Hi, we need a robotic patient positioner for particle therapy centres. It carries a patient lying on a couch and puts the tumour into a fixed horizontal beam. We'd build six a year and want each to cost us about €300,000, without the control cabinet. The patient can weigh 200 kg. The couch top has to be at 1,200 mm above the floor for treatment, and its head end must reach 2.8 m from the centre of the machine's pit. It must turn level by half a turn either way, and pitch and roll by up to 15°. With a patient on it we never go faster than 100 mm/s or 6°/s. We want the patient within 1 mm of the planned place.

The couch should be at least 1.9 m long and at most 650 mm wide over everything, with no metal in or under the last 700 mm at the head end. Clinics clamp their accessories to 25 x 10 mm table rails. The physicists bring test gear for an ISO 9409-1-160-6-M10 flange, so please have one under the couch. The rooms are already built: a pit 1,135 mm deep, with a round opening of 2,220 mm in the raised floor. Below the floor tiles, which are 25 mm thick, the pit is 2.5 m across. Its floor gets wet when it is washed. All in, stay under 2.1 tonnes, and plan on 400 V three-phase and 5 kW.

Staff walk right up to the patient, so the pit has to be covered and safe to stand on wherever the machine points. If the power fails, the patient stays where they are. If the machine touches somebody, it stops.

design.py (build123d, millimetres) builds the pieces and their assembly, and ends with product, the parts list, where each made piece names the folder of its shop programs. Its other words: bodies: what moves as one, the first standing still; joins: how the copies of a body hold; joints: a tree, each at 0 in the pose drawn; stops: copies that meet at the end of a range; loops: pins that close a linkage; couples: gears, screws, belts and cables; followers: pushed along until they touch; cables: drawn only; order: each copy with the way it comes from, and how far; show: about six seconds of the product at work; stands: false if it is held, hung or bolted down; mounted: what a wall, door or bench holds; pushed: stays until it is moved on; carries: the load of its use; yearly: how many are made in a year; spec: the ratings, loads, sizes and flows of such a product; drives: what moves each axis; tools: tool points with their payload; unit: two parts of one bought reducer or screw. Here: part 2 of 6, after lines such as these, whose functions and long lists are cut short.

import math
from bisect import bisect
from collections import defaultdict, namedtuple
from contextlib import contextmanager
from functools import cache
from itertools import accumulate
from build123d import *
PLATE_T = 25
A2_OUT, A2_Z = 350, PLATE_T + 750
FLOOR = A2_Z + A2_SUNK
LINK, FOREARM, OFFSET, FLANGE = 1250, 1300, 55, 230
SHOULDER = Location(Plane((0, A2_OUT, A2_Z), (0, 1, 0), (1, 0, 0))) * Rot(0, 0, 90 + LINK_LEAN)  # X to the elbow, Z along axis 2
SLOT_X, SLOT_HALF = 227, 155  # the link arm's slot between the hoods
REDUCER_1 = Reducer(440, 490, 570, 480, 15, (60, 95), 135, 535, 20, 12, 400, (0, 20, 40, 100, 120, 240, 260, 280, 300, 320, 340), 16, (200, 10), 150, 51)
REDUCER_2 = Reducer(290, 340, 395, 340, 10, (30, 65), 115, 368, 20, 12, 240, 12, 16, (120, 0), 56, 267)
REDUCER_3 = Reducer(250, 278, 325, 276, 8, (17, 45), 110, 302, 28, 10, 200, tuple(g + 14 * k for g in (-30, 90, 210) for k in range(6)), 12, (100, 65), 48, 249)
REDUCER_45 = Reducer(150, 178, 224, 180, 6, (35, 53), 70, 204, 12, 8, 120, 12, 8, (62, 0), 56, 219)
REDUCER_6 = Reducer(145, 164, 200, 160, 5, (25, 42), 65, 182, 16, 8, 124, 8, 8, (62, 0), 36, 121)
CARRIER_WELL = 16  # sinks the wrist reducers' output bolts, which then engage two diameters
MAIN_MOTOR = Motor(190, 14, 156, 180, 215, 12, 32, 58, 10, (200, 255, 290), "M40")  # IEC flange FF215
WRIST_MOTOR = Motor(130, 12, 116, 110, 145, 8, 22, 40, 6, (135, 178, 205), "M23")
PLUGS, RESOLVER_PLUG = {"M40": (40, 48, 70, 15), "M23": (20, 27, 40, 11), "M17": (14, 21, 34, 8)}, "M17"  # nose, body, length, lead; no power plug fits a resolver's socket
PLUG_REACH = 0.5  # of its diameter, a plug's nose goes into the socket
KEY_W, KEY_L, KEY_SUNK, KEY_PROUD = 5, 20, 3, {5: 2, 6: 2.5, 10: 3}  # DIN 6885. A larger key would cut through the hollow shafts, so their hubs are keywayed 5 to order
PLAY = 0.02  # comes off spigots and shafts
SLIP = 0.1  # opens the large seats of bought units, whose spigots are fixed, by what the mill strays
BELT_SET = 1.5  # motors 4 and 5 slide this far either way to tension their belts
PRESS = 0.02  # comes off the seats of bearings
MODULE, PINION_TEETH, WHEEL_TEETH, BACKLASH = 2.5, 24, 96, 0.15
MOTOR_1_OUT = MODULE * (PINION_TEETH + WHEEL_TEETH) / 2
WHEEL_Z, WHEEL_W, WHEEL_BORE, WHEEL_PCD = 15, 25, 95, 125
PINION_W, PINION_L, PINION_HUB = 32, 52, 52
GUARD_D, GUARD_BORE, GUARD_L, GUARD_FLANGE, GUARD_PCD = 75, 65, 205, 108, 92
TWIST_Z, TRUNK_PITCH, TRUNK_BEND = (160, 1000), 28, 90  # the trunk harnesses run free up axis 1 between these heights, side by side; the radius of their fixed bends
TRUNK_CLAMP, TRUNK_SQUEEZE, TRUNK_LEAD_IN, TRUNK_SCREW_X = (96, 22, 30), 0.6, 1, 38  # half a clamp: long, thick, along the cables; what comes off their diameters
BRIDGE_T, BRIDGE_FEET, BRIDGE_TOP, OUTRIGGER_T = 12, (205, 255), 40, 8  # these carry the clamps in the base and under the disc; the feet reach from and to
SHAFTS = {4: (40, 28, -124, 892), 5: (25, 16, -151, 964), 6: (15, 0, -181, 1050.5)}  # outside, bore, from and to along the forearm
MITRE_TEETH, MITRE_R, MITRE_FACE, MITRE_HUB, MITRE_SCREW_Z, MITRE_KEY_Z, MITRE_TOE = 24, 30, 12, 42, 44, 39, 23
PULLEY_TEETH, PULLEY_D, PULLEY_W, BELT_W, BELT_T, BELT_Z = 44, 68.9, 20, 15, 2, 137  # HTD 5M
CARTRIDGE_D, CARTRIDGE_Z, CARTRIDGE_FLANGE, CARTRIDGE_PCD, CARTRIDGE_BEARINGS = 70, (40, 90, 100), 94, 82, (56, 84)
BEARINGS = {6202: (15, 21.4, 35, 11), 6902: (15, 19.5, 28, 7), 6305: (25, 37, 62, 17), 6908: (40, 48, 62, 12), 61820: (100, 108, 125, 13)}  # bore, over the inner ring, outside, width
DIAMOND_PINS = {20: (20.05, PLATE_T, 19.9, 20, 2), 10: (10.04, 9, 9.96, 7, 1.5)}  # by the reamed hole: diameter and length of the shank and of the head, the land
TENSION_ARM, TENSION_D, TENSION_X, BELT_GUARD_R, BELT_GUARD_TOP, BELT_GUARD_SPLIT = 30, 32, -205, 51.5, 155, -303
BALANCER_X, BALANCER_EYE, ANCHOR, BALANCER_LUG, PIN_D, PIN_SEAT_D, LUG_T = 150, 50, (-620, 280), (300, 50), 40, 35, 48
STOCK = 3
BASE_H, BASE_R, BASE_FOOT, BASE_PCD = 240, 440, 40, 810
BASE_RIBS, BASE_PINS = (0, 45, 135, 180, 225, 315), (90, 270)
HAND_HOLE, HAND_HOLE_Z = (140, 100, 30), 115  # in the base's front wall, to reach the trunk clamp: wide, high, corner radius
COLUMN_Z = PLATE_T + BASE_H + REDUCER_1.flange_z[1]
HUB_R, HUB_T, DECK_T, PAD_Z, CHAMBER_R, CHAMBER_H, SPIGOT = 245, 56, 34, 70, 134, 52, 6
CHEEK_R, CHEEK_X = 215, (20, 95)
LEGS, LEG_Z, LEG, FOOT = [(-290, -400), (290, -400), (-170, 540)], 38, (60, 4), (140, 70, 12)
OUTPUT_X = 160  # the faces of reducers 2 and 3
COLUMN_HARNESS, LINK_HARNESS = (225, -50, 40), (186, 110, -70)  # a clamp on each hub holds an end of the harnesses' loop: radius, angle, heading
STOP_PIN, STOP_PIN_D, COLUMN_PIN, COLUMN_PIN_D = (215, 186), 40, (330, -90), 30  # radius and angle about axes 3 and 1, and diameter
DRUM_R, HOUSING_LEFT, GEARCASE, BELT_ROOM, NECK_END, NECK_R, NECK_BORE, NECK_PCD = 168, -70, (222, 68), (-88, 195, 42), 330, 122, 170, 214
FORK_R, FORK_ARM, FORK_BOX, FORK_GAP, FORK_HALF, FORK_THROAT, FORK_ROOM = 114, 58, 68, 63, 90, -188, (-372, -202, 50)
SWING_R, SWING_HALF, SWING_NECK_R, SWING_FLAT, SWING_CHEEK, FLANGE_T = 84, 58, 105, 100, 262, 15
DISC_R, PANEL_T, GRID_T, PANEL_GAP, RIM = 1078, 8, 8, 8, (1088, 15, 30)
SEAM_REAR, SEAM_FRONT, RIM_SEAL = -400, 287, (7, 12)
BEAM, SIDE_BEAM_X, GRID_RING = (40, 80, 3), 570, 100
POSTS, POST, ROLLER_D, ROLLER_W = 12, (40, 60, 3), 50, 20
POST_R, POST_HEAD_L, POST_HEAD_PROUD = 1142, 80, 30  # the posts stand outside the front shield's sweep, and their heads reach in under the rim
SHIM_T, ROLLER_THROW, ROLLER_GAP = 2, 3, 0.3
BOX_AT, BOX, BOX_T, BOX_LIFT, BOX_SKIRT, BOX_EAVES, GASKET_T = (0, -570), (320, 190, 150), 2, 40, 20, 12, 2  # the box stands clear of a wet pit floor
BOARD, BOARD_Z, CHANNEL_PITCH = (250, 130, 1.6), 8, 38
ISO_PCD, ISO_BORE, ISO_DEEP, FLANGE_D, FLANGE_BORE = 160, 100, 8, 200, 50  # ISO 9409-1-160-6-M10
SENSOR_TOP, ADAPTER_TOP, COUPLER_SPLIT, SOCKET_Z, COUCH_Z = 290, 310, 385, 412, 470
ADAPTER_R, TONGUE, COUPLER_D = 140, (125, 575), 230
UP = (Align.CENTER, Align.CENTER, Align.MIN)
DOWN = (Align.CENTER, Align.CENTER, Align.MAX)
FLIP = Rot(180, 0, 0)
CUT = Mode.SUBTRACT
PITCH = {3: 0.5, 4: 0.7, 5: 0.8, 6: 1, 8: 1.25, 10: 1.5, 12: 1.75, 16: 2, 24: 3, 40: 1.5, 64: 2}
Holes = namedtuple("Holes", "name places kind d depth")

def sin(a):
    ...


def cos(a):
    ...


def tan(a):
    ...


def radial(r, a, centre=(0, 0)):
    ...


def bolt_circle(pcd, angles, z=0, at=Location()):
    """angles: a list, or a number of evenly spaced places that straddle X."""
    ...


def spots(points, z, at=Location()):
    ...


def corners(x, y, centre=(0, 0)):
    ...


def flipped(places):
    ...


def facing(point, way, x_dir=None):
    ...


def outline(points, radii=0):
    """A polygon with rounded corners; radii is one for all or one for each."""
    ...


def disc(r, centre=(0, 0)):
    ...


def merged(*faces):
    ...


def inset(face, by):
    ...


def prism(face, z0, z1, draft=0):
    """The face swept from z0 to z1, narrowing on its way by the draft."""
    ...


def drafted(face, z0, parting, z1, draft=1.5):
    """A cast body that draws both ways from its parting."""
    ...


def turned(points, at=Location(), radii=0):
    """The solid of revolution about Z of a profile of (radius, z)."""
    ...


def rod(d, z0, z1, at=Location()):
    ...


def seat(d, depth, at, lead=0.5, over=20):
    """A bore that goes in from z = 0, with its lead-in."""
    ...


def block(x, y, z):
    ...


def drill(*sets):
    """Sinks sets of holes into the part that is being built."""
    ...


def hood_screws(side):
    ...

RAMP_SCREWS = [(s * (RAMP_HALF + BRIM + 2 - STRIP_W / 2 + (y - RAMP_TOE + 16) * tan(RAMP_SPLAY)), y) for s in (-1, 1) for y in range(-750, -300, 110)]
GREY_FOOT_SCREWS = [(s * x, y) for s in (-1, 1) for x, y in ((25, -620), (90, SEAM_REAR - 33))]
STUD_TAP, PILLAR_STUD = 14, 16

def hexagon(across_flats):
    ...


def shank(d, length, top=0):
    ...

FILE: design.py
def make_set_screw(d, length):
    with BuildPart() as p:
        add(turned([*shank(d, length), (0, 0)]))
        add(prism(hexagon(d / 2), -0.47 * d, 0), mode=CUT)
    return p.part


def make_nut(d, across_flats, high):
    with BuildPart() as p:
        extrude(hexagon(across_flats), high)
        Cylinder(d / 2, high, align=UP, mode=CUT)
    return p.part


def make_ring(bore, outside, width):
    """A washer, bush, seal or bearing ring."""
    with BuildPart() as p:
        Cylinder(outside / 2, width, align=UP)
        Cylinder(bore / 2, width, align=UP, mode=CUT)
    return p.part


def make_half_ring(bore, outside, width):
    with BuildPart() as p:
        add(prism(sector(bore / 2, outside / 2, (1, 179)), 0, width))
    return p.part


def make_inner_ring(size):
    bore, between, _, width = BEARINGS[size]
    return make_ring(bore - 0.01, between, width)  # ISO 492: the bore's tolerance lies below its size


def make_outer_ring(size):
    _, between, outside, width = BEARINGS[size]
    return make_ring(between + 0.5, outside, width)


def make_insert(d, length=8):
    with BuildPart() as p:
        Cylinder((d + 1) / 2, length, align=DOWN)
        Cylinder(d / 2, length, align=DOWN, mode=CUT)
    return p.part


def make_dowel(d, length):
    with BuildPart() as p:
        Cylinder(d / 2, length, align=UP)
        chamfer(p.edges().filter_by(GeomType.CIRCLE), d / 10)
    return p.part


def make_diamond_pin(d):
    """The shank is pressed in below z = 0; the head bears on two lands that face along Y"""
    tight, length, head, high, land = DIAMOND_PINS[d]
    half = [(land / 2, -d / 2), (0.35 * d, 0), (land / 2, d / 2)]
    with BuildPart() as p:
        Cylinder(head / 2, high, align=UP)
        chamfer(p.edges().sort_by(Axis.Z)[-1], d / 10)
        extrude(outline(half + [(-x, y) for x, y in half[::-1]]), high, mode=Mode.INTERSECT)
        add(turned([*shank(tight, length), (0, 0)]))
    return p.part


def make_circlip(bore, outside, width):
    """DIN 471 or 472; its eyes are left off"""
    with BuildPart() as p:
        Cylinder(outside / 2, width, align=UP)
        Cylinder(bore / 2, width, align=UP, mode=CUT)
        add(block((0, outside), (-bore / 10, bore / 10), (0, width)), mode=CUT)
    return p.part


def keyseat(d, z, at=Location(), width=KEY_W, length=KEY_L, top=None):
    """A parallel key, or its seat, on the +X side of a shaft along Z."""
    with BuildSketch(Plane.YZ.offset(d / 2 - KEY_SUNK)) as s:
        with Locations((0, z)):
            SlotOverall(length, width, rotation=90)
    return at * Solid.extrude(s.sketch.face(), (top or KEY_SUNK + KEY_PROUD[width], 0, 0))


def keyway_top(d, width=KEY_W):
    return d / 2 + KEY_PROUD[width] + 0.3


def keyed_bore(d, z0, z1, width=KEY_W):
    return [rod(d, z0, z1), block((0, keyway_top(d, width)), (-width / 2, width / 2), (z0, z1))]


def make_key():
    with BuildPart() as p:
        add(keyseat(0, 0))
    return p.part


def make_standoff(length, d=5, stud=10):
    """A hexagon spacer with a stud below and a tapped hole above."""
    with BuildPart() as p:
        extrude(hexagon(2 * d), length)
        add(turned([*shank(d, stud), (0, 0)]))
        add(rod(d, length - STUD_TAP, length), mode=CUT)
    return p.part


def stud_threads(d, length, stud=None):
    return [{"male": True, "d": d, "pitch": PITCH[d], "from": (0, 0, 0), "to": (0, 0, -(stud or 2 * d))}, {"male": False, "d": d, "pitch": PITCH[d], "from": (0, 0, length), "to": (0, 0, length - STUD_TAP)}]


def make_rubber_mount(d, length, m, tapped=True):
    with BuildPart() as p:
        Cylinder(d / 2, length, align=UP)
        fillet(p.edges().sort_by(Axis.Z)[-1], d / 10)
        add(turned([*shank(m, 2 * m), (0, 0)]))
        if tapped:
            add(rod(m, length - STUD_TAP, length), mode=CUT)
    return p.part


def make_well_nut():
    with BuildPart() as p:
        add(turned([(2, 0), (5.5, 0), (5.5, -1.5), (4, -1.5), (4, -6.4), (4.6, -6.4), (4, -10), (4, -13), (2, -13)]))
    return p.part


SWITCH_STUD, SWITCH_TAP, SWITCH_LEAD_Z = (12, 8), 17, 19  # the stud's length in its boss and above it


def make_collision_switch():
    """A plunger switch that a cover presses when it is touched. It is screwed in or out, up to 3 either way, until it stands 0.3 from its cover, and locked by its nut."""
    sunk, proud = SWITCH_STUD
    with BuildPart() as p:
        add(turned([*shank(8, sunk, proud), (10, proud), (10, 28), (6, 30), (6, 34), (3, 34), (3, 41), (0, 41)]))
        add(rod(8, 0, 16, facing((0, 0, SWITCH_LEAD_Z), (1, 0, 0))))
    return p.part


def make_plug(size):
    """A keyed circular plug; its nose goes into the socket below z = 0."""
    nose, body, length, lead = PLUGS[size]
    deep = PLUG_REACH * nose
    with BuildPart() as p:
        add(turned([(0, -deep), (nose / 2, -deep), (nose / 2, 0), (body / 2, 0), (body / 2, 14), (body / 2 - 1.5, 15), (body / 2 - 1.5, length - 8), (lead / 2 + 2.5, length), (0, length)]))
        add(block((0, nose / 2 + 1), (-1.5, 1.5), (-deep, 0)))
    return p.part


def make_eye_bolt():
    """DIN 580 M8."""
    with BuildPart() as p:
        add(turned([*shank(8, 13), (10, 0), (10, 3), (7, 6), (0, 6)]))
        with Locations(Pos(0, 0, 18) * Rot(90, 0, 0)):
            Torus(14, 3.9)
    return p.part


HOSE_CLIPS = {"Link": (76, 53, 8), "Elbow": (76, 118, 10), "Coil": (12, 40, 4)}  # bore, height of its middle, stud


def make_hose_clip(d, high, m):
    """The hose runs along X. The band's hinge and catch are left off"""
    with BuildPart() as p:
        extrude(hexagon(1.7 * m), high - d / 2)
        add([turned([*shank(m, 2 * m), (0, 0)]), rod(d + 7, -10, 10, Pos(0, 0, high) * ALONG_X)])
        add(rod(d + 1, -15, 15, Pos(0, 0, high) * ALONG_X), mode=CUT)
    return p.part


ARM_HARNESSES = {1: 24, -1: 16}  # power and signal, by their side of a clamp
HARNESS_CLAMP, HARNESS_PITCH = (30, 67, 37), 36  # DIN 3015-3 size 3
HARNESS_HIGH, HARNESS_STEM, HARNESS_STUD = 50, 17, 8


def make_harness_clamp():
    """Grips both harnesses, which run along X. Its halves and their centre screw stand as one"""
    with BuildPart() as p:
        extrude(hexagon(HARNESS_STEM), HARNESS_HIGH - HARNESS_CLAMP[2] / 2)
        add(turned([*shank(HARNESS_STUD, 2 * HARNESS_STUD), (0, 0)]))
        with BuildSketch(Plane.YZ.shift_origin((0, 0, HARNESS_HIGH))):
            RectangleRounded(*HARNESS_CLAMP[1:], 2)
            for side, d in ARM_HARNESSES.items():
                with Locations((side * HARNESS_PITCH / 2, 0)):
                    Circle(d / 2, mode=CUT)
        extrude(amount=HARNESS_CLAMP[0] / 2, both=True)
    return p.part


def harness_thread(at):
    return Holes("harness clamp thread", [at], "tap", HARNESS_STUD, 2 * HARNESS_STUD + 2)


BESIDE_DISTRIBUTOR, LUG_BARREL = Pos(56, 31), (20, 0, 3)


def earth_thread(at):
    return Holes("earth thread", [at], "tap", 5, 13)


def make_earth_lug():
    with BuildPart() as p:
        extrude(merged(disc(5), outline(corners(6, 2.5, (6, 0)))), 1)
        add(rod(5.6, -11, 0, facing(LUG_BARREL, (1, 0, 0))))
        drill(Holes("screw hole", [Pos(0, 0, 1)], "drill", 5.3, 1))
    return p.part


def make_blanking_plug(d):
    with BuildPart() as p:
        add(turned([(0, 0), *((d / 2 + r, z) for r, z in ((-0.1, 0), (-0.1, -4), (0.4, -4.5), (-0.3, -7), (0.4, -7.5), (-0.5, -10), (-3, -10), (-3, -3))), (0, -3)]))
    return p.part


def make_grommet(bore, hole, wall):
    with BuildPart() as p:
        r = hole / 2
        add(turned([(bore / 2, 3), (r + 4, 3), (r + 4, 0), (r, 0), (r, -wall), (r + 2, -wall), (r, -wall - 3), (bore / 2, -wall - 3)]))
    return p.part


HARNESSES = {"Power": (64, 28, ((0, 1), (8, 6), (16, 10), (24, 16))), "Signal": (36, 18, ((4, 3), (10, 9)))}  # the inlet's shell, the cable, and the rings of pins: radius, number
DISTRIBUTOR_HOLES = Holes("screw holes", spots([(-55, 0), (55, 0)], 4), "drill", 5.5, 4)


def inlet_holes(kind):
    half = HARNESSES[kind][0] / 2 + 1
    return Holes("screw holes", spots(corners(half, half), 4), "drill", 5.5, 4)


def make_inlet(kind):
    """A keyed circular panel connector for one of the cabinet's leads. Its contacts are crimped on after the harness is threaded."""
    shell, _, rings = HARNESSES[kind]
    with BuildPart() as p:
        extrude(outline(corners(shell / 2 + 8, shell / 2 + 8), 6), 4)
        add(rod(shell, -22, 30))
        add([rod(shell - 6, 10, 30), block((0, shell / 2 - 1.5), (-2, 2), (10, 30))], mode=CUT)
        add([rod(3, 10, 24, at) for r, count in rings for at in bolt_circle(2 * r, count)])
        drill(inlet_holes(kind))
    return p.part


def make_distributor():
    """A sealed box in which the harness parts into single leads, at keyed plug-in terminals."""
    with BuildPart() as p:
        extrude(outline(corners(63, 20), 6), 4)
        extrude(outline(corners(45, 40), 6), 46)
        fillet(p.edges().group_by(Axis.Z)[-1], 3)
        drill(DISTRIBUTOR_HOLES)
    return p.part


def make_seam_strip(length):
    with BuildPart() as p:
        Box(length, PANEL_GAP, PANEL_T, align=(Align.MIN, Align.CENTER, Align.MIN))
    return p.part


def make_roller():
    with BuildPart() as p:
        add(turned([(10.03, 5.05), (ROLLER_D / 2, 5.05), (ROLLER_D / 2, 5 + ROLLER_W), (10.03, 5 + ROLLER_W)], radii=[0, 3, 3, 0]))
    return p.part


def make_roller_stud():
    with BuildPart() as p:
        add(turned([*shank(12, 54), (0, 0)]))
        extrude(hexagon(30), 5)
        add(turned([(0, 5), (10, 5), (10, 5.05 + ROLLER_W), (14, 5.05 + ROLLER_W), (14, 8 + ROLLER_W), (0, 8 + ROLLER_W)], Pos(ROLLER_THROW, 0)))
    return p.part


def make_lip_seal():
    """Its lip wipes the disc's edge, and follows it through 4 mm of run-out."""
    r, top = RIM[0], RIM_SEAL[1]
    with BuildPart() as p:
        add(turned([(r, 0), (r, top), (DISC_R - 0.3, top), (DISC_R - 0.3, top - 2), (r - 3, top - 4), (r - 3, 0)]))
    return p.part


# ======== Servo motors: the flange's face is z = 0, the shaft points up, the sockets lie on +X
def motor_section(m):
    a, b = m.body / 2, m.body / 4
    return outline([(a, b), (b, a), (-b, a), (-a, b), (-a, -b), (-b, -a), (b, -a), (a, -b)], 5)


def motor_bolts(m, at=Location(), z=0):
    return bolt_circle(m.pcd, 4, z, at)


def motor_sockets(m):
    return {size: Pos(m.body / 2 + max(PLUGS[size][1] / 2 + 2, 20), y, 8 - m.lengths[1]) for size, y in ((m.plug, -16), (RESOLVER_PLUG, 24))}


def rotor_profile(m, gap):
    """Shaft, magnet drum, brake disc and resolver rotor."""
    (a, b, c), r, air = m.lengths, m.shaft / 2 + 2 + gap, 14 * gap
    drum, brake, resolver = 0.28 * m.body + air, 0.36 * m.body + air, 0.2 * m.body + air
    return [(0, 13 - c - air), (resolver, 13 - c - air), (resolver, -b - 3 + air), (r, -b - 3 + air), (r, -a - 16 - air), (brake, -a - 16 - air), (brake, -a - 8 + air), (r, -a - 8 + air),
            (r, 22 - a - gap), (drum, 22 - a - gap), (drum, gap - 30), (r, gap - 30), (r, 4 * bool(gap)), (0, 4 * bool(gap))]


def make_motor_stator(m):
    with BuildPart() as p:
        add(prism(outline(corners(m.flange / 2, m.flange / 2), 0.13 * m.flange), -m.flange_t, 0))
        add(prism(motor_section(m), -m.lengths[0], 0))
        add(turned([(0, 0), (m.pilot / 2 - PLAY, 0), (m.pilot / 2 - PLAY, 3), (m.pilot / 2 - 0.5, 3.5), (0, 3.5)]))
        add(turned(rotor_profile(m, 0.04)), mode=CUT)
        drill(Holes("flange holes", motor_bolts(m), "drill", m.m + (2 * BELT_SET if m is WRIST_MOTOR else 1.5), m.flange_t))
    return p.part


def make_motor_brake(m):
    with BuildPart() as p:
        add(prism(inset(motor_section(m), 1), -m.lengths[1], -m.lengths[0]))
        add(turned(rotor_profile(m, 0.04)), mode=CUT)
    return p.part


def resolver_holes(m):
    return Holes("cap holes", flipped(spots([(-40, 0), (40, 0)], -m.lengths[2])), "tap through", 5, 11)


def make_motor_resolver(m):
    with BuildPart() as p:
        add(turned([(0, -m.lengths[2]), (0.46 * m.body, -m.lengths[2]), (0.46 * m.body, -m.lengths[1]), (0, -m.lengths[1])], radii=[0, 6, 0, 0]))
        add(prism(outline(corners(PLUGS[m.plug][1], 40, (m.body / 2 + 4, 0)), 12), -m.lengths[1] - 20, -m.lengths[1] - 1))
        for size, socket in motor_sockets(m).items():
            nose, body, *_ = PLUGS[size]
            add(rod(body, -12, 0, socket))
            add([rod(nose, -PLUG_REACH * nose, 0, socket), socket * block((0, nose / 2 + 1.2), (-1.6, 1.6), (-PLUG_REACH * nose, 0))], mode=CUT)
        add(turned(rotor_profile(m, 0.04)), mode=CUT)
        drill(resolver_holes(m))
    return p.part


def make_motor_rotor(m):
    with BuildPart() as p:
        add(turned(rotor_profile(m, 0)))
        add(turned([(0, 0), ((m.shaft - PLAY) / 2, 0), ((m.shaft - PLAY) / 2, m.shaft_l - 1), (m.shaft / 2 - 1, m.shaft_l), (0, m.shaft_l)]))
        add(keyseat(m.shaft, m.shaft_l / 2 + 2, width=m.key, length=m.shaft_l - 10))
    return p.part


# ======== Cycloidal reducers: case with the pin ring, carrier with the discs, and the eccentric input
def case_bolts(r, z, at=Location(), turn=0):
    return bolt_circle(r.pcd, r.bolts, z, at * Rot(0, 0, turn))


def case_angles(r, *arcs, within=True):
    """The angles of those of the case's bolts that lie within the arcs, or of the others."""
    return [a for a in ((k + 0.5) * 360 / r.bolts for k in range(r.bolts)) if any((a - start) % 360 < end - start for start, end in arcs) == within]


def carrier_bolts(r, z, at=Location()):
    return bolt_circle(r.carrier_pcd, r.carrier_bolts, z, at)


def dowel_deep(r):
    return r.carrier_m + 2


def dowel_hole(r, at):
    """For the pin that stands in the carrier's face and clocks the link."""
    return Holes("dowel hole", [at * Pos(*radial(*r.dowel)) * FLIP], "ream", r.carrier_m, dowel_deep(r))


def dowel_slot(r, at):
    """The floor of a radial slot for that pin in the large reducers: the seat alone centres the link"""
    return at * Rot(0, 0, r.dowel[1]) * Pos(r.dowel[0], 0, dowel_deep(r)) * SlotCenterToCenter(3, r.carrier_m + PLAY).face()


def gauge_seat(r, angle, z, at=Location()):
    """Takes the mastering gauge, whose blade drops into a notch in the reducer's flange at the axis's reference angle."""
    return Holes("gauge seat", [at * Rot(0, 0, angle) * facing((r, 0, z), (1, 0, 0))], "pin", 6, 8)


def journal(d, length, gap, ridge):
    """A shaft with the ridge of its bearing, or with a gap the bore in which it runs."""
    r, a, b = d / 2 + gap, -0.3 * length + gap, -0.7 * length - gap
    return turned([(0, 0), (r, 0), (r, a), (r + ridge, a), (r + ridge, b), (r, b), (r, -length), (0, -length)])


def case_taps(r):
    return Holes("flange threads", flipped(case_bolts(r, -r.flange_z[1], turn=180 / r.bolts)), "tap through", 10, r.flange_z[1] - r.flange_z[0])


def carrier_taps(r):
    return Holes("carrier threads", carrier_bolts(r, 0), "tap", r.carrier_m, round(2.3 * r.carrier_m))


def make_reducer_case(r):
    with BuildPart() as p:
        a, b = r.flange_z
        add(turned([(0, -r.front), (r.case / 2 - 1, -r.front), (r.case / 2 - PLAY, -r.front - 1), (r.case / 2 - PLAY, -a), (r.flange / 2, -a), (r.flange / 2, -b), (r.spigot / 2 - PLAY, -b),
                    (r.spigot / 2 - PLAY, 1 - r.length), (r.spigot / 2 - 1, -r.length), (0, -r.length)]))
        add(journal(r.carrier, r.length, PLAY, 4), mode=CUT)
        add([prism(outline([(s * (r.flange / 2 - 2), 0), (s * (r.flange / 2 + 1), -3), (s * (r.flange / 2 + 1), 3)]), -b, -a) for s in (-1, 1)], mode=CUT)  # mastering notches
        drill(Holes("flange holes", case_bolts(r, -a), "drill", r.m + 1, b - a), *[case_taps(r)] * (r is REDUCER_45))
    return p.part


def make_reducer_carrier(r):
    with BuildPart() as p:
        add(journal(r.carrier, r.length, -PLAY, 4))
        chamfer(p.edges().sort_by(Axis.Z)[-1], 0.5)
        add(journal(r.hub, r.length, PLAY, 6), mode=CUT)
        add(turned([*shank(r.carrier_m - PLAY, r.carrier_m), (0, 0)], dowel_hole(r, Location()).places[0]))
        if r is REDUCER_45:
            back = flipped(carrier_bolts(r, -r.length))
            drill(Holes("bolt holes", back, "drill", 9, r.length), Holes("counterbores", back, "flat", 14, CARRIER_WELL))
        else:
            drill(carrier_taps(r))
    return p.part


WHEEL_TAPS = Holes("wheel threads", bolt_circle(WHEEL_PCD, 6, WHEEL_Z), "tap", 8, 18)


def make_reducer_input(axis):
    r = {1: REDUCER_1, 2: REDUCER_2, 3: REDUCER_3, 6: REDUCER_6}.get(axis, REDUCER_45)
    with BuildPart() as p:
        add(journal(r.hub, r.length, -PLAY, 6))
        if axis == 1:
            add([rod(r.hub - 2, 0, WHEEL_Z), rod(WHEEL_BORE - 2 * PLAY, 0, WHEEL_Z + 5)])
            add(rod(GUARD_D + 5, -r.length, 30), mode=CUT)
            drill(WHEEL_TAPS)
        else:
            add(rod(r.hub + 1, -3, 0), mode=CUT)
        if axis in (2, 3):
            motor = (CHEEK_X[0] if axis == 2 else HOUSING_LEFT) - OUTPUT_X
            add(rod(46, motor + 6, -r.length))
            add(keyed_bore(MAIN_MOTOR.shaft, motor, motor + MAIN_MOTOR.shaft_l + 2, MAIN_MOTOR.key), mode=CUT)
        elif axis == 4:
            add(keyed_bore(SHAFTS[4][0], -r.length, -7) + [rod(30, -7, 0)], mode=CUT)
        elif axis == 5:
            z = SWING_HALF - 3 - BELT_Z
            add([rod(15 - PLAY, z - PULLEY_W / 2, -r.length), keyseat(15, z)])
        elif axis == 6:
            add(keyed_bore(15, -r.length - 26, -r.length + 4), mode=CUT)
            add(rod(32, -r.length - 24, -r.length).cut(*keyed_bore(15, -r.length - 26, 0)))
    return p.part


# ======== Belt drives and mitre gears
def set_screw_hole(bore, outside, z, key=KEY_W):
    return Holes("set screw hole", [facing((outside / 2, 0, z), (1, 0, 0))], "tap through", 5, round(outside / 2 - keyway_top(bore, key) + 0.5, 1))


def pulley_key(bore):
    return WRIST_MOTOR.key if bore == WRIST_MOTOR.shaft else KEY_W


def make_pulley(bore):
    with BuildPart() as p:
        with BuildSketch():
            Circle(PULLEY_D / 2)
            with PolarLocations(PULLEY_D / 2 - 0.5, PULLEY_TEETH):
                Rectangle(3, 2.6, mode=CUT)
        extrude(amount=PULLEY_W / 2, both=True)
        if bore != WRIST_MOTOR.shaft:  # a motor's pulley has no flanges, and slides into its belt
            add([rod(PULLEY_D + 6, s * (BELT_W / 2 + 0.5), s * PULLEY_W / 2) for s in (-1, 1)])
        add(keyed_bore(bore, -PULLEY_W, PULLEY_W, pulley_key(bore)), mode=CUT)
        drill(set_screw_hole(bore, PULLEY_D, 0, pulley_key(bore)))
    return p.part


def make_belt(centres):
    """Drawn without its teeth"""
    with BuildPart() as p:
        with BuildSketch():
            with Locations((centres / 2, 0)):
                SlotCenterToCenter(centres, PULLEY_D + 2 * BELT_T)
                SlotCenterToCenter(centres, PULLEY_D, mode=CUT)
        extrude(amount=BELT_W / 2, both=True)
    return p.part


TENSION_Z = BELT_Z - FORK_HALF - 9  # the roller's underside

def make_tension_arm():
    with BuildPart() as p:
        with BuildSketch():
            with Locations((TENSION_ARM / 2, 0)):
                SlotCenterToCenter(TENSION_ARM, 22)
        extrude(amount=12)
        add(turned([(0, 0), (9, 0), (9, TENSION_Z), (5, TENSION_Z), (5, TENSION_Z + 18.1), (7, TENSION_Z + 18.1), (7, TENSION_Z + 20), (0, TENSION_Z + 20)], Pos(TENSION_ARM, 0)))
        drill(Holes("pivot", [Pos(0, 0, 12)], "drill", 8.5, 12))
    return p.part


def make_tension_roller():
    return make_ring(10.06, TENSION_D, 18)


def make_mitre_gear(bore):
    """The pitch cone's apex is the origin."""
    toe = 1 - MITRE_FACE * sin(45) / MITRE_R
    flank = [(-3.6, 2.35), (-1.2, 2.15), (0, 1.85), (1.25, 1.4), (2.5, 0.8)]  # height over the pitch cone, half thickness
    heel = [Vector(MITRE_R + h * cos(45), s * w, MITRE_R - h * sin(45)) for s, side in ((1, flank), (-1, flank[::-1])) for h, w in side]
    root = (MITRE_R - 3.1 * cos(45), MITRE_R + 3.1 * sin(45))
    with BuildPart() as p:
        add(turned([(0, MITRE_TOE), (root[0] * MITRE_TOE / root[1], MITRE_TOE), root, (24, 36), (MITRE_HUB / 2, 36), (MITRE_HUB / 2, 50), (bore / 2 + 3, 50), (bore / 2 + 3, CARTRIDGE_BEARINGS[0]), (0, CARTRIDGE_BEARINGS[0])]))
        tooth = Solid.make_loft([Wire.make_polygon([v * f for v in heel]) for f in (toe + 0.005, 0.995)], True)
        with PolarLocations(0, MITRE_TEETH, 90 / MITRE_TEETH):
            add(tooth)
        add(keyed_bore(bore, 0, 60), mode=CUT)
        drill(set_screw_hole(bore, MITRE_HUB, MITRE_SCREW_Z))
    return p.part


# ======== Counterbalance: X runs from its anchor to the link's lug
BALANCER_FROM = Vector(BALANCER_X, ANCHOR[0], COLUMN_Z + ANCHOR[1])
BALANCER_TO = (SHOULDER * Pos(*radial(*BALANCER_LUG), BALANCER_X)).position
BALANCER_L = (BALANCER_TO - BALANCER_FROM).length
ALONG_X = facing((0, 0, 0), (1, 0, 0))


def make_balancer_cylinder():
    with BuildPart() as p:
        Cylinder(42, BALANCER_EYE)
        add(block((0, 100), (-30, 30), (-22, 22)))
        add(turned([(0, 92), (58, 92), (58, 470), (0, 470)], ALONG_X, [0, 12, 8, 0]))
        for x in (230, 390):  # gas accumulators
            add(turned([(0, 40), (22, 40), (22, 72), (66, 72), (66, 215), (0, 215)], facing((x, 0, 0), (0, 1, 0)), [0, 0, 0, 40, 55, 0]))
        add([rod(PIN_D, -30, 30), rod(90, 115, 430, ALONG_X), rod(45, 430, 470, ALONG_X)], mode=CUT)
    return p.part


def make_balancer_rod():
    with BuildPart() as p:
        add([rod(89.9, 140, 180, ALONG_X), rod(44.9, 180, BALANCER_L, ALONG_X)])
        with Locations((BALANCER_L, 0)):
            Cylinder(42, BALANCER_EYE)
            Cylinder(PIN_D / 2, BALANCER_EYE, mode=CUT)
    return p.part


# ======== Load sensor and couch coupler
def iso_bolts(z, turn=0):
    return bolt_circle(ISO_PCD, 6, z, Rot(0, 0, turn))


FLANGE_PIN = Pos(ISO_PCD / 2, 0, FLANGE)
SENSOR_TAPS = Holes("top threads", iso_bolts(SENSOR_TOP, 30), "tap", 10, 20)
LEVER_X, LEVER_Y, LEVER_Z, LEVER_NECK = 148, 10, 355, 18
LEVER = Pos(LEVER_X, LEVER_Y, LEVER_Z)
# Dowels carry the flange's clocking up to the couch: one through sensor, adapter and coupler head, one from coupler plate to socket, two from socket to couch
HEAD_DOWEL_ANGLE, PLATE_DOWEL_ANGLE = 15, 30
HEAD_DOWEL, PLATE_DOWEL, COUCH_DOWELS, COUPLER_PIN = radial(ISO_PCD / 2, HEAD_DOWEL_ANGLE), radial(ISO_PCD / 2, PLATE_DOWEL_ANGLE), [(-113, 0), (113, 0)], Pos(-95, 0, COUPLER_SPLIT)


def make_load_sensor():
    with BuildPart() as p:
        r = ISO_BORE / 2 - PLAY
        add(turned([(0, FLANGE - 5), (r, FLANGE - 5), (r, FLANGE), (FLANGE_D / 2, FLANGE), (FLANGE_D / 2, FLANGE + 26), (96, FLANGE + 26), (96, FLANGE + 32), (FLANGE_D / 2, FLANGE + 32), (FLANGE_D / 2, SENSOR_TOP),
                    (r, SENSOR_TOP), (r, SENSOR_TOP + 5), (0, SENSOR_TOP + 5)]))
        drill(Holes("bolt holes", iso_bolts(SENSOR_TOP), "drill", 11, 60), Holes("counterbores", iso_bolts(SENSOR_TOP), "flat", 18, 38), SENSOR_TAPS,
              Holes("dowel holes", [FLANGE_PIN * FLIP, *spots([HEAD_DOWEL], SENSOR_TOP)], "ream", 10, 10))
    return p.part


def coupler_spigot(gap):
    return turned([(0, COUPLER_SPLIT - 40 - gap), (52 + gap, COUPLER_SPLIT - 40 - gap), (58 + gap, COUPLER_SPLIT), (0, COUPLER_SPLIT)])


def make_coupler_head():
    with BuildPart() as p:
        add([rod(COUPLER_D, ADAPTER_TOP, COUPLER_SPLIT), rod(ISO_BORE - 2 * PLAY, ADAPTER_TOP - 5, ADAPTER_TOP)])
        add(rod(36, 100, LEVER_X - 16, facing((0, LEVER_Y, LEVER_Z), (1, 0, 0))))
        add(coupler_spigot(PLAY), mode=CUT)
        drill(Holes("bolt holes", iso_bolts(COUPLER_SPLIT), "drill", 11, 75), Holes("counterbores", iso_bolts(COUPLER_SPLIT), "flat", 18, 57),
              Holes("dowel hole", flipped(spots([HEAD_DOWEL], ADAPTER_TOP)), "ream", 10, 10), Holes("clocking bush", [COUPLER_PIN], "ream", 12, 16))
    return p.part


COUPLER_ROD = facing((LEVER_X, 0, LEVER_Z), (0, 1, 0))
COUPLER_TAPS = Holes("socket threads", iso_bolts(SOCKET_Z, 30), "tap", 10, 20)


def make_coupler_plate():
    with BuildPart() as p:
        add([rod(COUPLER_D, COUPLER_SPLIT, SOCKET_Z), coupler_spigot(0), rod(ISO_BORE - 2 * PLAY, SOCKET_Z, SOCKET_Z + 5), turned([*shank(12 - PLAY, 16), (0, 0)], COUPLER_PIN)])
        drill(COUPLER_TAPS, Holes("dowel hole", spots([PLATE_DOWEL], SOCKET_Z), "ream", 10, 15))
    return p.part


def make_coupler_clevis():
    r = LEVER_NECK / 2 + PLAY
    with BuildPart() as p:
        add(LEVER * prism(outline(corners(16, 24), 8), -28, 28))
        add(LEVER * block((-r, 30), (-30, r), (-r, r)), mode=CUT)
        add(rod(8, -r, r, LEVER))
        add(rod(12 - 2 * PRESS, LEVER_Y + 12, LEVER_Y + 24, COUPLER_ROD), mode=CUT)
    return p.part


def make_coupler_lever():
    """Swings a quarter turn out of the shroud's window to release the couch."""
    r = LEVER_NECK / 2
    with BuildPart() as p:
        add(turned([(0, -190), (21, -190), (21, -70), (r - 1, -60), (r - 1, -30), (0, -30)], LEVER * facing((0, 0, 0), (0, 1, 0)), [0, 10, 4, 0, 0, 0]))
        add(LEVER * prism(merged(disc(r), outline(corners(r, 16, (0, -16)))), -r, r))
        add(rod(8 + 2 * PLAY, -r, r, LEVER), mode=CUT)
    return p.part


def make_coupler_rod():
    with BuildPart() as p:
        add(turned([(0, LEVER_Y + 12), (6, LEVER_Y + 12), (6, 185), (0, 185)], COUPLER_ROD, [0, 0, 3, 0]))
    return p.part


# ======== Pit: foundation, base, connector box
BOX_PLACE = Pos(*BOX_AT, PLATE_T + BOX_LIFT)
TRAY_FEET, LID_FEET, BOX_EARTH = [(-140, 0), (140, 0)], corners(BOX[0] / 2 + 18, 60), (-140, -70)
PLATE_PLAN = outline([(-380, 500), (-500, 380), (-500, -500), (-300, -690), (300, -690), (500, -500), (500, 380), (380, 500)], 20)
PLATE_HOLES = [Holes("base threads", bolt_circle(BASE_PCD, 8, PLATE_T), "tap through", 24, PLATE_T), Holes("pin holes", bolt_circle(BASE_PCD, BASE_PINS, PLATE_T), "ream", 20, PLATE_T),
               Holes("box threads", spots(TRAY_FEET + LID_FEET, -BOX_LIFT, BOX_PLACE), "tap", 5, 12)]


def make_foundation_plate(drilled=True):
    with BuildPart() as p:
        extrude(PLATE_PLAN, PLATE_T)
        Cylinder(200, PLATE_T, align=UP, mode=CUT)
        drill(Holes("anchor holes", spots(corners(450, 330) + corners(330, 450), PLATE_T), "drill", 28, PLATE_T), *PLATE_HOLES * drilled)
    return p.part


BASE_CLAMPS = {"top": [radial(262, a) for a in range(0, 360, 90)], "foot": [radial(420, a) for a in range(10, 360, 90)]}
BASE_CLAMP_HOLES = [Holes("clamping holes", spots(BASE_CLAMPS["top"], BASE_H + STOCK), "drill", 6.6, 64), Holes("clamping holes", spots(BASE_CLAMPS["foot"], BASE_FOOT), "drill", 6.6, BASE_FOOT + STOCK)]
BASE_SPOT_FACES = Holes("spot faces", bolt_circle(BASE_PCD, 8, BASE_FOOT), "flat", 48, 4)
BASE_CABLE_HOLES = Holes("cable holes", [facing((x, -360, 85), (0, -1, 0)) for x in (-40, 40)], "drill", 32, 70)
BASE_HOLES = [Holes("bolt holes", flipped(bolt_circle(BASE_PCD, 8)), "drill", 25, BASE_FOOT), Holes("pin holes", flipped(bolt_circle(BASE_PCD, BASE_PINS)), "ream", 20, 26),
              Holes("reducer threads", case_bolts(REDUCER_1, BASE_H), "tap", 12, 24)]


def base_core():
    bore = REDUCER_1.spigot / 2 - STOCK
    return turned([(0, -50), (343, -50), (345, -STOCK), (344, 8), (276, 178), (bore, 198), (bore - 3, BASE_H + 50), (0, BASE_H + 50)], radii=[0, 0, 0, 0, 15, 0, 0, 0])


def hand_hole():
    wide, high, r = HAND_HOLE
    return Plane.XZ * prism(outline(corners(wide / 2, high / 2, (0, HAND_HOLE_Z)), r), -BASE_PCD / 2, -REDUCER_1.spigot / 2)


def base_casting(a):
    """A ribbed cone; a is the machining stock."""
    with BuildPart() as p:
        add(turned([(0, -a), (BASE_R + a / 40, -a), (BASE_R - 1, BASE_FOOT), (360, BASE_FOOT), (292, 200), (290 - a / 20, BASE_H + a), (0, BASE_H + a)], radii=[0, 0, 4, 15, 20, 0, 0]))
        rib = Solid.make_loft([Wire.make_polygon([(r0, -w, z), (r1, -w, z), (r1, w, z), (r0, w, z)]) for r0, r1, w, z in ((345, 432, 13, BASE_FOOT - 2), (282, 290, 9, 196))], True)
        add([Rot(0, 0, angle) * rib for angle in BASE_RIBS])
    return p.part


def make_base():
    with BuildPart() as p:
        add(base_casting(0))
        add([base_core(), hand_hole(), seat(REDUCER_1.spigot + SLIP, 46, Pos(0, 0, BASE_H))], mode=CUT)
        drill(BASE_SPOT_FACES, *BASE_HOLES, *BASE_CLAMP_HOLES, BASE_CABLE_HOLES)
    return p.part


def bent_section(points, t, r):
    """The section of a bent sheet whose underside follows points; the metal lies on their left."""
    ways = [(Vector(b) - Vector(a)).normalized() for a, b in zip(points, points[1:])]
    lefts = [Vector(-w.Y, w.X) for w in ways]
    turns = [0, *(a.cross(b).Z for a, b in zip(ways, ways[1:])), 0]
    other = [tuple(Vector(p) + (a + b) * (t / (1 + a.dot(b))))[:2] for p, a, b in zip(points, [lefts[0], *lefts], [*lefts, lefts[-1]])]
    return outline([*points, *other[::-1]], [bool(k) * (r + t * (k > 0)) for k in turns] + [bool(k) * (r + t * (k < 0)) for k in turns[::-1]])


TRAY_LINE = [(-BOX[1] / 2, BOX[2] - GASKET_T), (-BOX[1] / 2, 0), (BOX[1] / 2, 0), (BOX[1] / 2, BOX[2] - GASKET_T)]
BOX_LID_LINE = [(s * (BOX[0] / 2 + x), z) for s in (-1, 1) for x, z in ((30, -BOX_SKIRT), (GASKET_T, -BOX_SKIRT), (GASKET_T, BOX[2]))[::-s]]
INLETS = {kind: facing((x, -BOX[1] / 2, 85), (0, -1, 0)) for kind, x in zip(HARNESSES, (-70, 70))}
OUTLETS = {kind: facing((x, BOX[1] / 2, 85 - BOX_LIFT), (0, 1, 0)) for kind, x in zip(HARNESSES, (-40, 40))}
GROMMET_WALL = 4
BOARD_FEET = corners(BOARD[0] / 2 - 6, BOARD[1] / 2 - 6) + [(0, BOARD[1] / 2 - 6), (0, 6 - BOARD[1] / 2)]
BOARD_PLUGS = {"cabinet": (70, -53), "harness": (57, 53)}
TRAY_CUTS = [*(Holes("inlet", [INLETS[kind]], "drill", shell + 1, BOX_T) for kind, (shell, *_) in HARNESSES.items()), *(Holes("outlet", [OUTLETS[kind]], "drill", d + 2 * GROMMET_WALL, BOX_T) for kind, (_, d, _) in HARNESSES.items()),
             Holes("feet and earth", spots([*TRAY_FEET, BOX_EARTH], BOX_T), "drill", 5.5, BOX_T), Holes("inlet screws", [at * q * Pos(0, 0, -4) for kind, at in INLETS.items() for q in inlet_holes(kind).places], "drill", 5.5, BOX_T)]
TRAY_STANDOFFS = Holes("standoff holes", spots(BOARD_FEET, BOX_T), "drill", 4.2, BOX_T)


def make_connector_box():
    with BuildPart() as p:
        extrude(Plane.YZ * bent_section(TRAY_LINE, BOX_T, BOX_T), BOX[0] / 2, both=True)
        drill(*TRAY_CUTS, TRAY_STANDOFFS)
    return p.part


def make_box_gasket():
    """An edge profile all round the tray, which the lid squeezes."""
    y, squeezed = BOX[1] / 2 + 1.5, 0.3
    with BuildPart() as p:
        extrude(Plane.YZ * bent_section([(-y, BOX[2] + squeezed), (-y, -1.5), (y, -1.5), (y, BOX[2] + squeezed)], BOX_T + 3, BOX_T - 1.5), BOX[0] / 2 + GASKET_T + squeezed, both=True)
        extrude(Plane.YZ * bent_section(TRAY_LINE, BOX_T, BOX_T), BOX[0] / 2, both=True, mode=CUT)
        add(block((6 - BOX[0] / 2, BOX[0] / 2 - 6), (-BOX[1], BOX[1]), (-10, TRAY_LINE[0][1] - 6)), mode=CUT)
    return p.part


BOX_LID_HOLES = Holes("feet", spots(LID_FEET, BOX_T - BOX_SKIRT), "drill", 6, BOX_T)


def make_box_lid():
    with BuildPart() as p:
        extrude(Plane.XZ * bent_section(BOX_LID_LINE, BOX_T, BOX_T), BOX[1] / 2 + BOX_EAVES, both=True)
        drill(BOX_LID_HOLES)
    return p.part


def make_resolver_board():
    with BuildPart() as p:
        Box(*BOARD, align=UP)
        drill(Holes("mounting holes", spots(BOARD_FEET, BOARD[2]), "drill", 3.2, BOARD[2]))
    return p.part


# ======== Axis 1: spur stage and rotating column
def gear_outline(teeth):
    """Involute teeth at 20 degrees, one of them on +X."""
    pitch = MODULE * teeth / 2
    base, tip, root = pitch * cos(20), pitch + MODULE, pitch - 1.25 * MODULE
    involute = lambda r: math.degrees(math.tan(a := math.acos(min(base / r, 1))) - a)
    half = lambda r: 90 / teeth - math.degrees(BACKLASH / 2 / pitch) + involute(pitch) - involute(r)
    start, edges = max(base, root), []
    radii = (start, (start + tip) / 2, tip)
    for a in (360 * k / teeth for k in range(teeth)):
        edges += [Edge.make_three_point_arc(*(radial(r, a + s * half(r)) for r in radii)) for s in (-1, 1)]
        edges += [Edge.make_line(radial(tip, a - half(tip)), radial(tip, a + half(tip))), Edge.make_line(radial(root, a + half(root)), radial(root, a + 360 / teeth - half(root)))]
        edges += [Edge.make_line(radial(root, a + s * half(root)), radial(base, a + s * half(base))) for s in (-1, 1) if base > root]
    return Face(Wire.combine(edges)[0])


WHEEL_HOLES = Holes("bolt holes", bolt_circle(WHEEL_PCD, 6, WHEEL_W), "drill", 9, WHEEL_W)
PINION_SCREW = set_screw_hole(MAIN_MOTOR.shaft, PINION_HUB, 10, MAIN_MOTOR.key)


def make_wheel():
    with BuildPart() as p:
        add(prism(gear_outline(WHEEL_TEETH), 0, WHEEL_W))
        add([seat(WHEEL_BORE, WHEEL_W, at) for at in (Pos(0, 0, WHEEL_W), FLIP)], mode=CUT)
        drill(WHEEL_HOLES)
    return p.part


def make_pinion():
    with BuildPart() as p:
        add(prism(gear_outline(PINION_TEETH), PINION_L - PINION_W, PINION_L))
        Cylinder(PINION_HUB / 2, PINION_L, align=UP)
        add(keyed_bore(MAIN_MOTOR.shaft, 0, PINION_L, MAIN_MOTOR.key) + [seat(MAIN_MOTOR.shaft, 5, FLIP)], mode=CUT)
        drill(PINION_SCREW)
    return p.part


def stepped(*steps, lead=0.5):
    """The outside of a turned piece from (diameter, from, to), with a lead-in at both ends."""
    points = [q for d, a, b in steps for q in ((d / 2, a), (d / 2, b))]
    (r0, z0), (r1, z1) = points[0], points[-1]
    return [(r0 - lead, z0), (r0, z0 + lead), *points[1:-1], (r1, z1 - lead), (r1 - lead, z1)]


def bored(profile, bore=0):
    return turned([(bore / 2, profile[0][1]), *profile, (bore / 2, profile[-1][1])])


GUARD_PROFILE = stepped((GUARD_D - 0.1, -GUARD_L, 0), (GUARD_FLANGE, 0, 8), lead=1)
GUARD_HOLES = Holes("screw holes", bolt_circle(GUARD_PCD, 4, 8), "drill", 5.5, 8)


def make_cable_tube():
    with BuildPart() as p:
        add(bored(GUARD_PROFILE, GUARD_BORE))
        drill(GUARD_HOLES)
    return p.part


# Two clamps on axis 1 end the trunk harnesses' twist; the third holds the far side of their arch under the floor disc.
TRUNK_CLAMPS = [Pos(0, 0, TWIST_Z[0] - TRUNK_CLAMP[2] / 2), *(Pos(0, y, TWIST_Z[1] + TRUNK_CLAMP[2] / 2) * turn for y, turn in ((0, Location()), (-2 * TRUNK_BEND, FLIP)))]
TRUNK_BORES = [(s * TRUNK_PITCH / 2, d - TRUNK_SQUEEZE) for s, (_, d, _) in zip((-1, 1), HARNESSES.values())]
TRUNK_CLAMP_HOLES = Holes("screw holes", [facing((s * TRUNK_SCREW_X, TRUNK_CLAMP[1], 0), (0, 1, 0)) for s in (-1, 1)], "drill", 5.5, TRUNK_CLAMP[1])
TRUNK_CLAMP_SEAT = facing((0, -TRUNK_CLAMP[1], 0), (0, -1, 0))


def trunk_clamp_plan():
    long, thick, _ = TRUNK_CLAMP
    return outline(corners(long / 2, thick / 2, (0, thick / 2)), 2).cut(*(disc(d / 2, (x, 0)) for x, d in TRUNK_BORES)).face()


def make_trunk_clamp():
    """One half. Two are screwed hard together, and squeeze both harnesses' sheaths"""
    half = TRUNK_CLAMP[2] / 2
    with BuildPart() as p:
        extrude(trunk_clamp_plan(), half, both=True)
        add([seat(d, half, Pos(x, 0) * end * Pos(0, 0, half), TRUNK_LEAD_IN) for x, d in TRUNK_BORES for end in (Location(), FLIP)], mode=CUT)
        drill(TRUNK_CLAMP_HOLES)
    return p.part


def trunk_clamp_taps(thick):
    return Holes("clamp threads", flipped(spots([(s * TRUNK_SCREW_X, 0) for s in (-1, 1)], 0)), "tap through", 5, thick)


def make_trunk_bridge(drilled=True):
    """Stands across the foundation plate's hole, and the harnesses pass under it. Y is up from the clamp's middle"""
    foot, half = PLATE_T - TRUNK_CLAMPS[0].position.Z, TRUNK_CLAMP[0] / 2
    side = [(half + BRIDGE_TOP / 2, BRIDGE_TOP / 2), (BRIDGE_FEET[1], foot + BRIDGE_TOP / 2), (BRIDGE_FEET[1], foot), (BRIDGE_FEET[0], foot), (half, -BRIDGE_TOP / 2)]
    radii = [20, 10, 0, 0, 20]
    with BuildPart() as p:
        extrude(outline(side + [(-x, y) for x, y in side[::-1]], radii + radii[::-1]), BRIDGE_T)
        drill(*[trunk_clamp_taps(BRIDGE_T)] * drilled)
    return p.part


def make_trunk_outrigger(drilled=True):
    """Reaches from under the disc's spine beam to a clamp"""
    root, tip, half = LEGS[2][0] - BEAM[0] / 2, TRUNK_CLAMP[0] / 2, GRID_Z - BEAM[1] - TRUNK_CLAMPS[1].position.Z
    with BuildPart() as p:
        extrude(outline([(root, -half), (tip, -half), (tip, half), (root, half)], 4), OUTRIGGER_T)
        drill(*[trunk_clamp_taps(OUTRIGGER_T)] * drilled)
    return p.part


def motor_threads(at, wall):
    """A main motor's two threads toward +X run through a wall, the other two are blind."""
    places = sorted(motor_bolts(MAIN_MOTOR, at), key=lambda q: q.position.X)
    return Holes("motor threads", places[:2], "tap", MAIN_MOTOR.m, 20), Holes("motor threads", places[2:], "tap through", MAIN_MOTOR.m, wall)


COLUMN = Pos(0, 0, COLUMN_Z)
CHEEK_Z = A2_Z - COLUMN_Z
cheek_face = lambda side: facing((CHEEK_X[side > 0], A2_OUT, CHEEK_Z), (side, 0, 0))
ANCHOR_X = BALANCER_X - BALANCER_EYE / 2 - 0.5
anchor_face = lambda side: facing((ANCHOR_X - LUG_T * (side < 0), *ANCHOR), (side, 0, 0))
MOTOR_1_SEAT = Pos(-MOTOR_1_OUT, 0, PAD_Z)
COLUMN_BOX = Pos(-70, -400, LEG_Z)
COLUMN_LUG = Pos(*radial(*COLUMN_PIN), DECK_T)
FOOT_BOLTS = [(-52, 0), (52, 0)]
LUG_X, LUG_Y, LUG_H = (385, 405), -400, 94  # the lugs on which it lies to be milled
COLUMN_CLAMPS = {"Z": [*corners(185, 25, (0, LUG_Y)), (-130, 300), (-150, 400), (-190, 440), (-60, 440)], "X": [(LUG_Y + y, z) for y in (-36, -12, 12, 36) for z in (58, 80)]}
COLUMN_CLAMP_HOLES = [Holes("clamping holes", spots(COLUMN_CLAMPS["Z"], DECK_T), "drill", 6.6, DECK_T + SPIGOT),
                      Holes("clamping holes", [facing((x, y, z), (1, 0, 0)) for x in (LUG_X[1] + 5, 100, -LUG_X[0]) for y, z in COLUMN_CLAMPS["X"]], "drill", 6.6, 38)]
COLUMN_SPOT_FACES = Holes("spot faces", carrier_bolts(REDUCER_1, HUB_T), "flat", 26, 2)
COLUMN_HARNESS_SEAT = Pos(*radial(*COLUMN_HARNESS[:2]), HUB_T) * Rot(0, 0, COLUMN_HARNESS[2])
COLUMN_SLOT = dowel_slot(REDUCER_1, Location())
COLUMN_HOLES = [Holes("carrier bolt holes", flipped(carrier_bolts(REDUCER_1, 0)), "drill", 17.5, HUB_T),
                *motor_threads(MOTOR_1_SEAT, PAD_Z - CHAMBER_H), Holes("tube threads", bolt_circle(GUARD_PCD, 4, PAD_Z), "tap", 5, 10),
                Holes("leg threads", [q for leg in LEGS for q in spots(FOOT_BOLTS, LEG_Z, Pos(*leg))], "tap", 12, 22), Holes("distributor threads", spots([(-55, 0), (55, 0)], 0, COLUMN_BOX), "tap", 5, 10),
                Holes("reducer 2 threads", case_bolts(REDUCER_2, 0, cheek_face(1)), "tap", 12, 24), Holes("motor 2 threads", motor_bolts(MAIN_MOTOR, cheek_face(-1)), "tap through", 12, 22),
                earth_thread(COLUMN_BOX * BESIDE_DISTRIBUTOR), Holes("stop pin hole", [COLUMN_LUG], "ream", COLUMN_PIN_D, DECK_T + SPIGOT + 7), gauge_seat(HUB_R - 1, 0, DECK_T / 2), harness_thread(COLUMN_HARNESS_SEAT)]


def upright(side_view, x0, x1, top):
    """A wall of the column, x0 to x1 thick at its top, with draft."""
    lean = top * tan(1.2)
    wedge = Solid.extrude(Plane.XZ.offset(-800) * outline([(x0 - lean, 0), (x1 + lean, 0), (x1, top), (x0, top)]), (0, -1600, 0))
    return Solid.extrude(Plane.YZ.offset(-100) * side_view, (400, 0, 0)) & wedge


def column_casting(a):
    """The deck on reducer 1, the cheek for axis 2 and the tail for the counterbalance."""
    motor_pad = outline(corners(155, 99, (-96, 0)), 25)
    with BuildPart() as p:
        deck = [(135, 600), (-255, 600), (-255, 450), (-120, 150), (-20, -180), (-130, -345), (-400, -345), (-400, -455), (-20, -455), (40, -710), (150, -710), (180, -455), (400, -455), (400, -345), (200, -345), (135, -150)]
        add(prism(outline(deck, 25), -SPIGOT, DECK_T, 2))
        add([prism(disc(HUB_R), -SPIGOT, HUB_T, 2), prism(disc(CHAMBER_R + 18), 0, PAD_Z - 4, 2), prism(inset(motor_pad, -3), -SPIGOT, PAD_Z + a, 2)])
        add([prism(outline(corners(74, 42, at), 8), DECK_T - 1, LEG_Z + a, 2) for at in [*LEGS, tuple(COLUMN_BOX.position)[:2]]])
        add([prism(outline(corners(12.5, 55, (s * (LUG_X[0] + 12.5), LUG_Y)), 3), -SPIGOT, LUG_H, 1.2) for s in (-1, 1)])
        top = CHEEK_Z + CHEEK_R
        add(upright(outline([(A2_OUT + s * w, z) for s, w, z in ((-1, CHEEK_R + 10, 0), (1, CHEEK_R + 10, 0), (1, CHEEK_R - 4, top), (-1, CHEEK_R - 4, top))], [0, 0, CHEEK_R - 5, CHEEK_R - 5]),
                    CHEEK_X[0] - STOCK, CHEEK_X[1] + STOCK, top - 7))
        y, z = ANCHOR
        add(upright(outline([(y - 75, 0), (y + 75, 0), (y + 52, z + 55), (y - 52, z + 55)], [0, 0, 50, 50]), ANCHOR_X - LUG_T - 2, ANCHOR_X + 2, z + 56))
        add(upright(outline([(y, 0), (-225, 0), (-225, HUB_T + 14), (y, z - 50)]), 70, 92, z))
        for y, reach, high in ((A2_OUT, -110, 265), (A2_OUT + 185, -85, 420)):
            add(Solid.make_loft([Wire.make_polygon([(x, y - w, h), (40, y - w, h), (40, y + w, h), (x, y + w, h)]) for x, w, h in ((reach, 18, DECK_T - 2), (22, 9, high))], True))
    return p.part


def column_rooms():
    """What the cores leave free: the gear chamber, the cheek's cup and pocket, and the anchor's pocket."""
    chamber = turned([(0, -60), (176, -60), (178, -SPIGOT), (177, 24), (CHAMBER_R, 24), (CHAMBER_R - 2, CHAMBER_H), (0, CHAMBER_H)], radii=[0, 0, 0, 8, 5, 3, 0])
    chamber = chamber.fuse(drafted(disc(46, (-MOTOR_1_OUT, 0)), -60, -SPIGOT, CHAMBER_H - 2), drafted(inset(sector(160, 198, (137, 223)), -10), -60, -SPIGOT, 28))
    cup_ = turned([(0, -53), (REDUCER_2.spigot / 2 - 5, -53), (REDUCER_2.spigot / 2 - STOCK, 20), (0, 20)], cheek_face(1), [0, 4, 0, 0])
    under = (outline(corners(195, 150, (A2_OUT, HUB_T + 152))) - disc(CHEEK_R - 5, (A2_OUT, CHEEK_Z))).face()
    pocket = lambda face, x: Plane.YZ * prism(face, x, 140)
    return chamber, cup_.fuse(pocket(inset(inset(under, 12), -12), 45)), pocket(outline(corners(35, 75, (ANCHOR[0], DECK_T + 80)), 15), 100)


def make_column():
    with BuildPart() as p:
        add(column_casting(0))
        add([*column_rooms()] + [block((s * LUG_X[1], s * 420), (-500, -300), (-10, 100)) for s in (-1, 1)], mode=CUT)
        add([seat(REDUCER_1.carrier + SLIP, SPIGOT, Pos(0, 0, -SPIGOT) * FLIP), seat(MAIN_MOTOR.pilot + SLIP, 4, MOTOR_1_SEAT), rod(70, -24, 0, MOTOR_1_SEAT), seat(GUARD_D, 22, Pos(0, 0, PAD_Z))], mode=CUT)
        add([rod(REDUCER_2.flange + 9, 0, 20, cheek_face(1)), seat(REDUCER_2.spigot + SLIP, 52, cheek_face(1)), rod(262, 0, 20, cheek_face(-1)), seat(MAIN_MOTOR.pilot + SLIP, 4, cheek_face(-1)), rod(70, -30, 0, cheek_face(-1))], mode=CUT)
        add([rod(160, 0, 12, anchor_face(1)), rod(64, 0, 12, anchor_face(-1)), seat(PIN_SEAT_D, LUG_T, anchor_face(1))], mode=CUT)
        extrude(COLUMN_SLOT, -dowel_deep(REDUCER_1), mode=CUT)
        drill(COLUMN_SPOT_FACES, *COLUMN_HOLES, *COLUMN_CLAMP_HOLES)
    return p.part


PIN_PROFILE = stepped((PIN_SEAT_D - 2 * PLAY, 1 - LUG_T, 0), (PIN_D - 0.06, 0, BALANCER_EYE + 1), (56, BALANCER_EYE + 1, BALANCER_EYE + 9), lead=1)
PIN_TAP = Holes("keeper thread", [Pos(0, 0, 1 - LUG_T) * FLIP], "tap", 12, 26)


def make_balancer_pin():
    with BuildPart() as p:
        add(bored(PIN_PROFILE))
        drill(PIN_TAP)
    return p.part


# ======== Floor disc
GRID_Z = FLOOR - PANEL_T - GRID_T
BEAM_Z = GRID_Z - BEAM[1] / 2
BEAM_LENGTHS = {"cross": 1830, "spine": 1370, "side": 1190}
LEG_L = GRID_Z - BEAM[1] - COLUMN_Z - LEG_Z - FOOT[2] - SHIM_T
ROLLER_Z = GRID_Z - ROLLER_D / 2 - ROLLER_GAP
POST_L, POST_HEAD_Z = FLOOR - RIM[2] - POST_HEAD_PROUD - FOOT[2], FLOOR - RIM[2] - POST_HEAD_L
POST_HOLE = Holes("roller hole", [facing((POST[0] / 2, 0, ROLLER_Z - POST_HEAD_Z), (1, 0, 0))], "drill", 12.5, POST[0])
PANELS = {"rear left": ((-1200, SLOT_X), (-1200, SEAM_REAR)), "rear right": ((SLOT_X, 1200), (-1200, SEAM_REAR)), "middle left": ((-1200, SLOT_X), (SEAM_REAR, SEAM_FRONT)),
          "middle right": ((SLOT_X, 1200), (SEAM_REAR, SEAM_FRONT)), "front left": ((-1200, SLOT_X), (SEAM_FRONT, 1200)), "front right": ((SLOT_X, 1200), (SEAM_FRONT, 1200))}
PANEL_SCREWS = [*(radial(1000, a) for a in (10, 24, 62, 118, 156, 170, 197, 212, 245, 278, 290, 328, 343)), (-100, -433), (400, -433), (-100, -367), (400, -367), (-520, 254), (-520, 320), (700, 254), (700, 320)]
LATCHES = [(545, SEAM_REAR), (645, SEAM_FRONT)]
SEAM_STRIPS = [(-995, SEAM_REAR, 0, 1530), (555, SEAM_REAR, 0, 440), (-1035, SEAM_FRONT, 0, 645), (655, SEAM_FRONT, 0, 380), (SLOT_X, -1050, 90, 645)]  # start, heading, length
NOSE_Y, NOSE_W, SLOT_END, GRID_NOTCH = 962, 24, 952, 964
NOSE_SCREWS = [(SLOT_X + x, NOSE_Y) for x in (-120, -40, 40, 120)]
HOOD_SCREWS = [(x, y + A2_OUT) for s in (-1, 1) for x, y in hood_screws(s)]
BRIM_SCREWS = [*HOOD_SCREWS, *((x + SLOT_X, y) for x, y in RAMP_SCREWS), *NOSE_SCREWS]
DISC_OPENING = outline([(440, -200), (440, 860), *((SLOT_X + s * SLOT_HALF, y) for s in (1, -1) for y in (915, SLOT_END)[::s]), (-370, 740), (-370, -40), (30, -200)], [20, 20, 20, 3, 3, 20, 20, 20, 20])
FRAME_SCREWS = [(x + SLOT_X, y) for x, y in GREY_FOOT_SCREWS]
GRID_HOLES = Holes("panel threads", spots(PANEL_SCREWS + LATCHES + FRAME_SCREWS, GRID_T), "tap through", 6, GRID_T)


def make_box_section(w, h, wall, length, *holes):
    with BuildPart() as p:
        with BuildSketch():
            RectangleRounded(w, h, 2 * wall)
            RectangleRounded(w - 2 * wall, h - 2 * wall, wall, mode=CUT)
        extrude(amount=length)
        drill(*holes)
    return p.part


def make_foot_plate(t=FOOT[2]):
    with BuildPart() as p:
        extrude(outline(corners(FOOT[0] / 2, FOOT[1] / 2), 6), t)
        drill(Holes("bolt holes", spots(FOOT_BOLTS, t), "drill", 13.5, t))
    return p.part


def make_pit_rim():
    with BuildPart() as p:
        Cylinder(RIM[0] + RIM[1], RIM[2], align=UP)
        Cylinder(RIM[0], RIM[2], align=UP, mode=CUT)
        split(bisect_by=Plane.ZX)
    return p.part


def make_disc_grid(drilled=True):
    """The ring that runs on the rollers, with a strip under each seam."""
    with BuildPart() as p:
        with BuildSketch():
            Circle(DISC_R)
            Circle(DISC_R - GRID_RING, mode=CUT)
            for x, y, w, h in ((0, SEAM_REAR, 2200, 90), (-800, SEAM_FRONT, 760, 90), (820, SEAM_FRONT, 720, 90), (SLOT_X, -750, 90, 700), (-SIDE_BEAM_X, 300, 60, 1400), (SIDE_BEAM_X, 300, 60, 1400)):
                with Locations((x, y)):
                    Rectangle(w, h)
            Circle(DISC_R, mode=Mode.INTERSECT)
            add(outline(corners(SLOT_HALF + 4, 50, (SLOT_X, GRID_NOTCH - 50)), 6), mode=CUT)
        extrude(amount=GRID_T)
        drill(*[GRID_HOLES] * drilled)
    return p.part


def panel_holes(which):
    (x0, x1), (y0, y1) = PANELS[which]
    on = lambda points: spots([(x, y) for x, y in points if x0 + 10 < x < x1 - 10 and y0 + 10 < y < y1 - 10], PANEL_T)
    return [Holes("screw holes", on(PANEL_SCREWS), "sink", 6.6, PANEL_T), Holes("brim threads", on(BRIM_SCREWS), "tap through", 5, PANEL_T), Holes("holes for the panel foot", on(FRAME_SCREWS), "drill", 6.6, PANEL_T)]


def make_floor_panel(which, drilled=True):
    with BuildPart() as p:
        Cylinder(DISC_R, PANEL_T, align=UP)
        add(block(*((a + PANEL_GAP / 2, b - PANEL_GAP / 2) for a, b in PANELS[which]), (0, PANEL_T)), mode=Mode.INTERSECT)
        extrude(DISC_OPENING, PANEL_T, mode=CUT)
        drill(*panel_holes(which) * drilled)
    return p.part


LATCH_HOLE = Holes("screw hole", [Pos(0, 0, 6)], "sink", 6.6, 6)
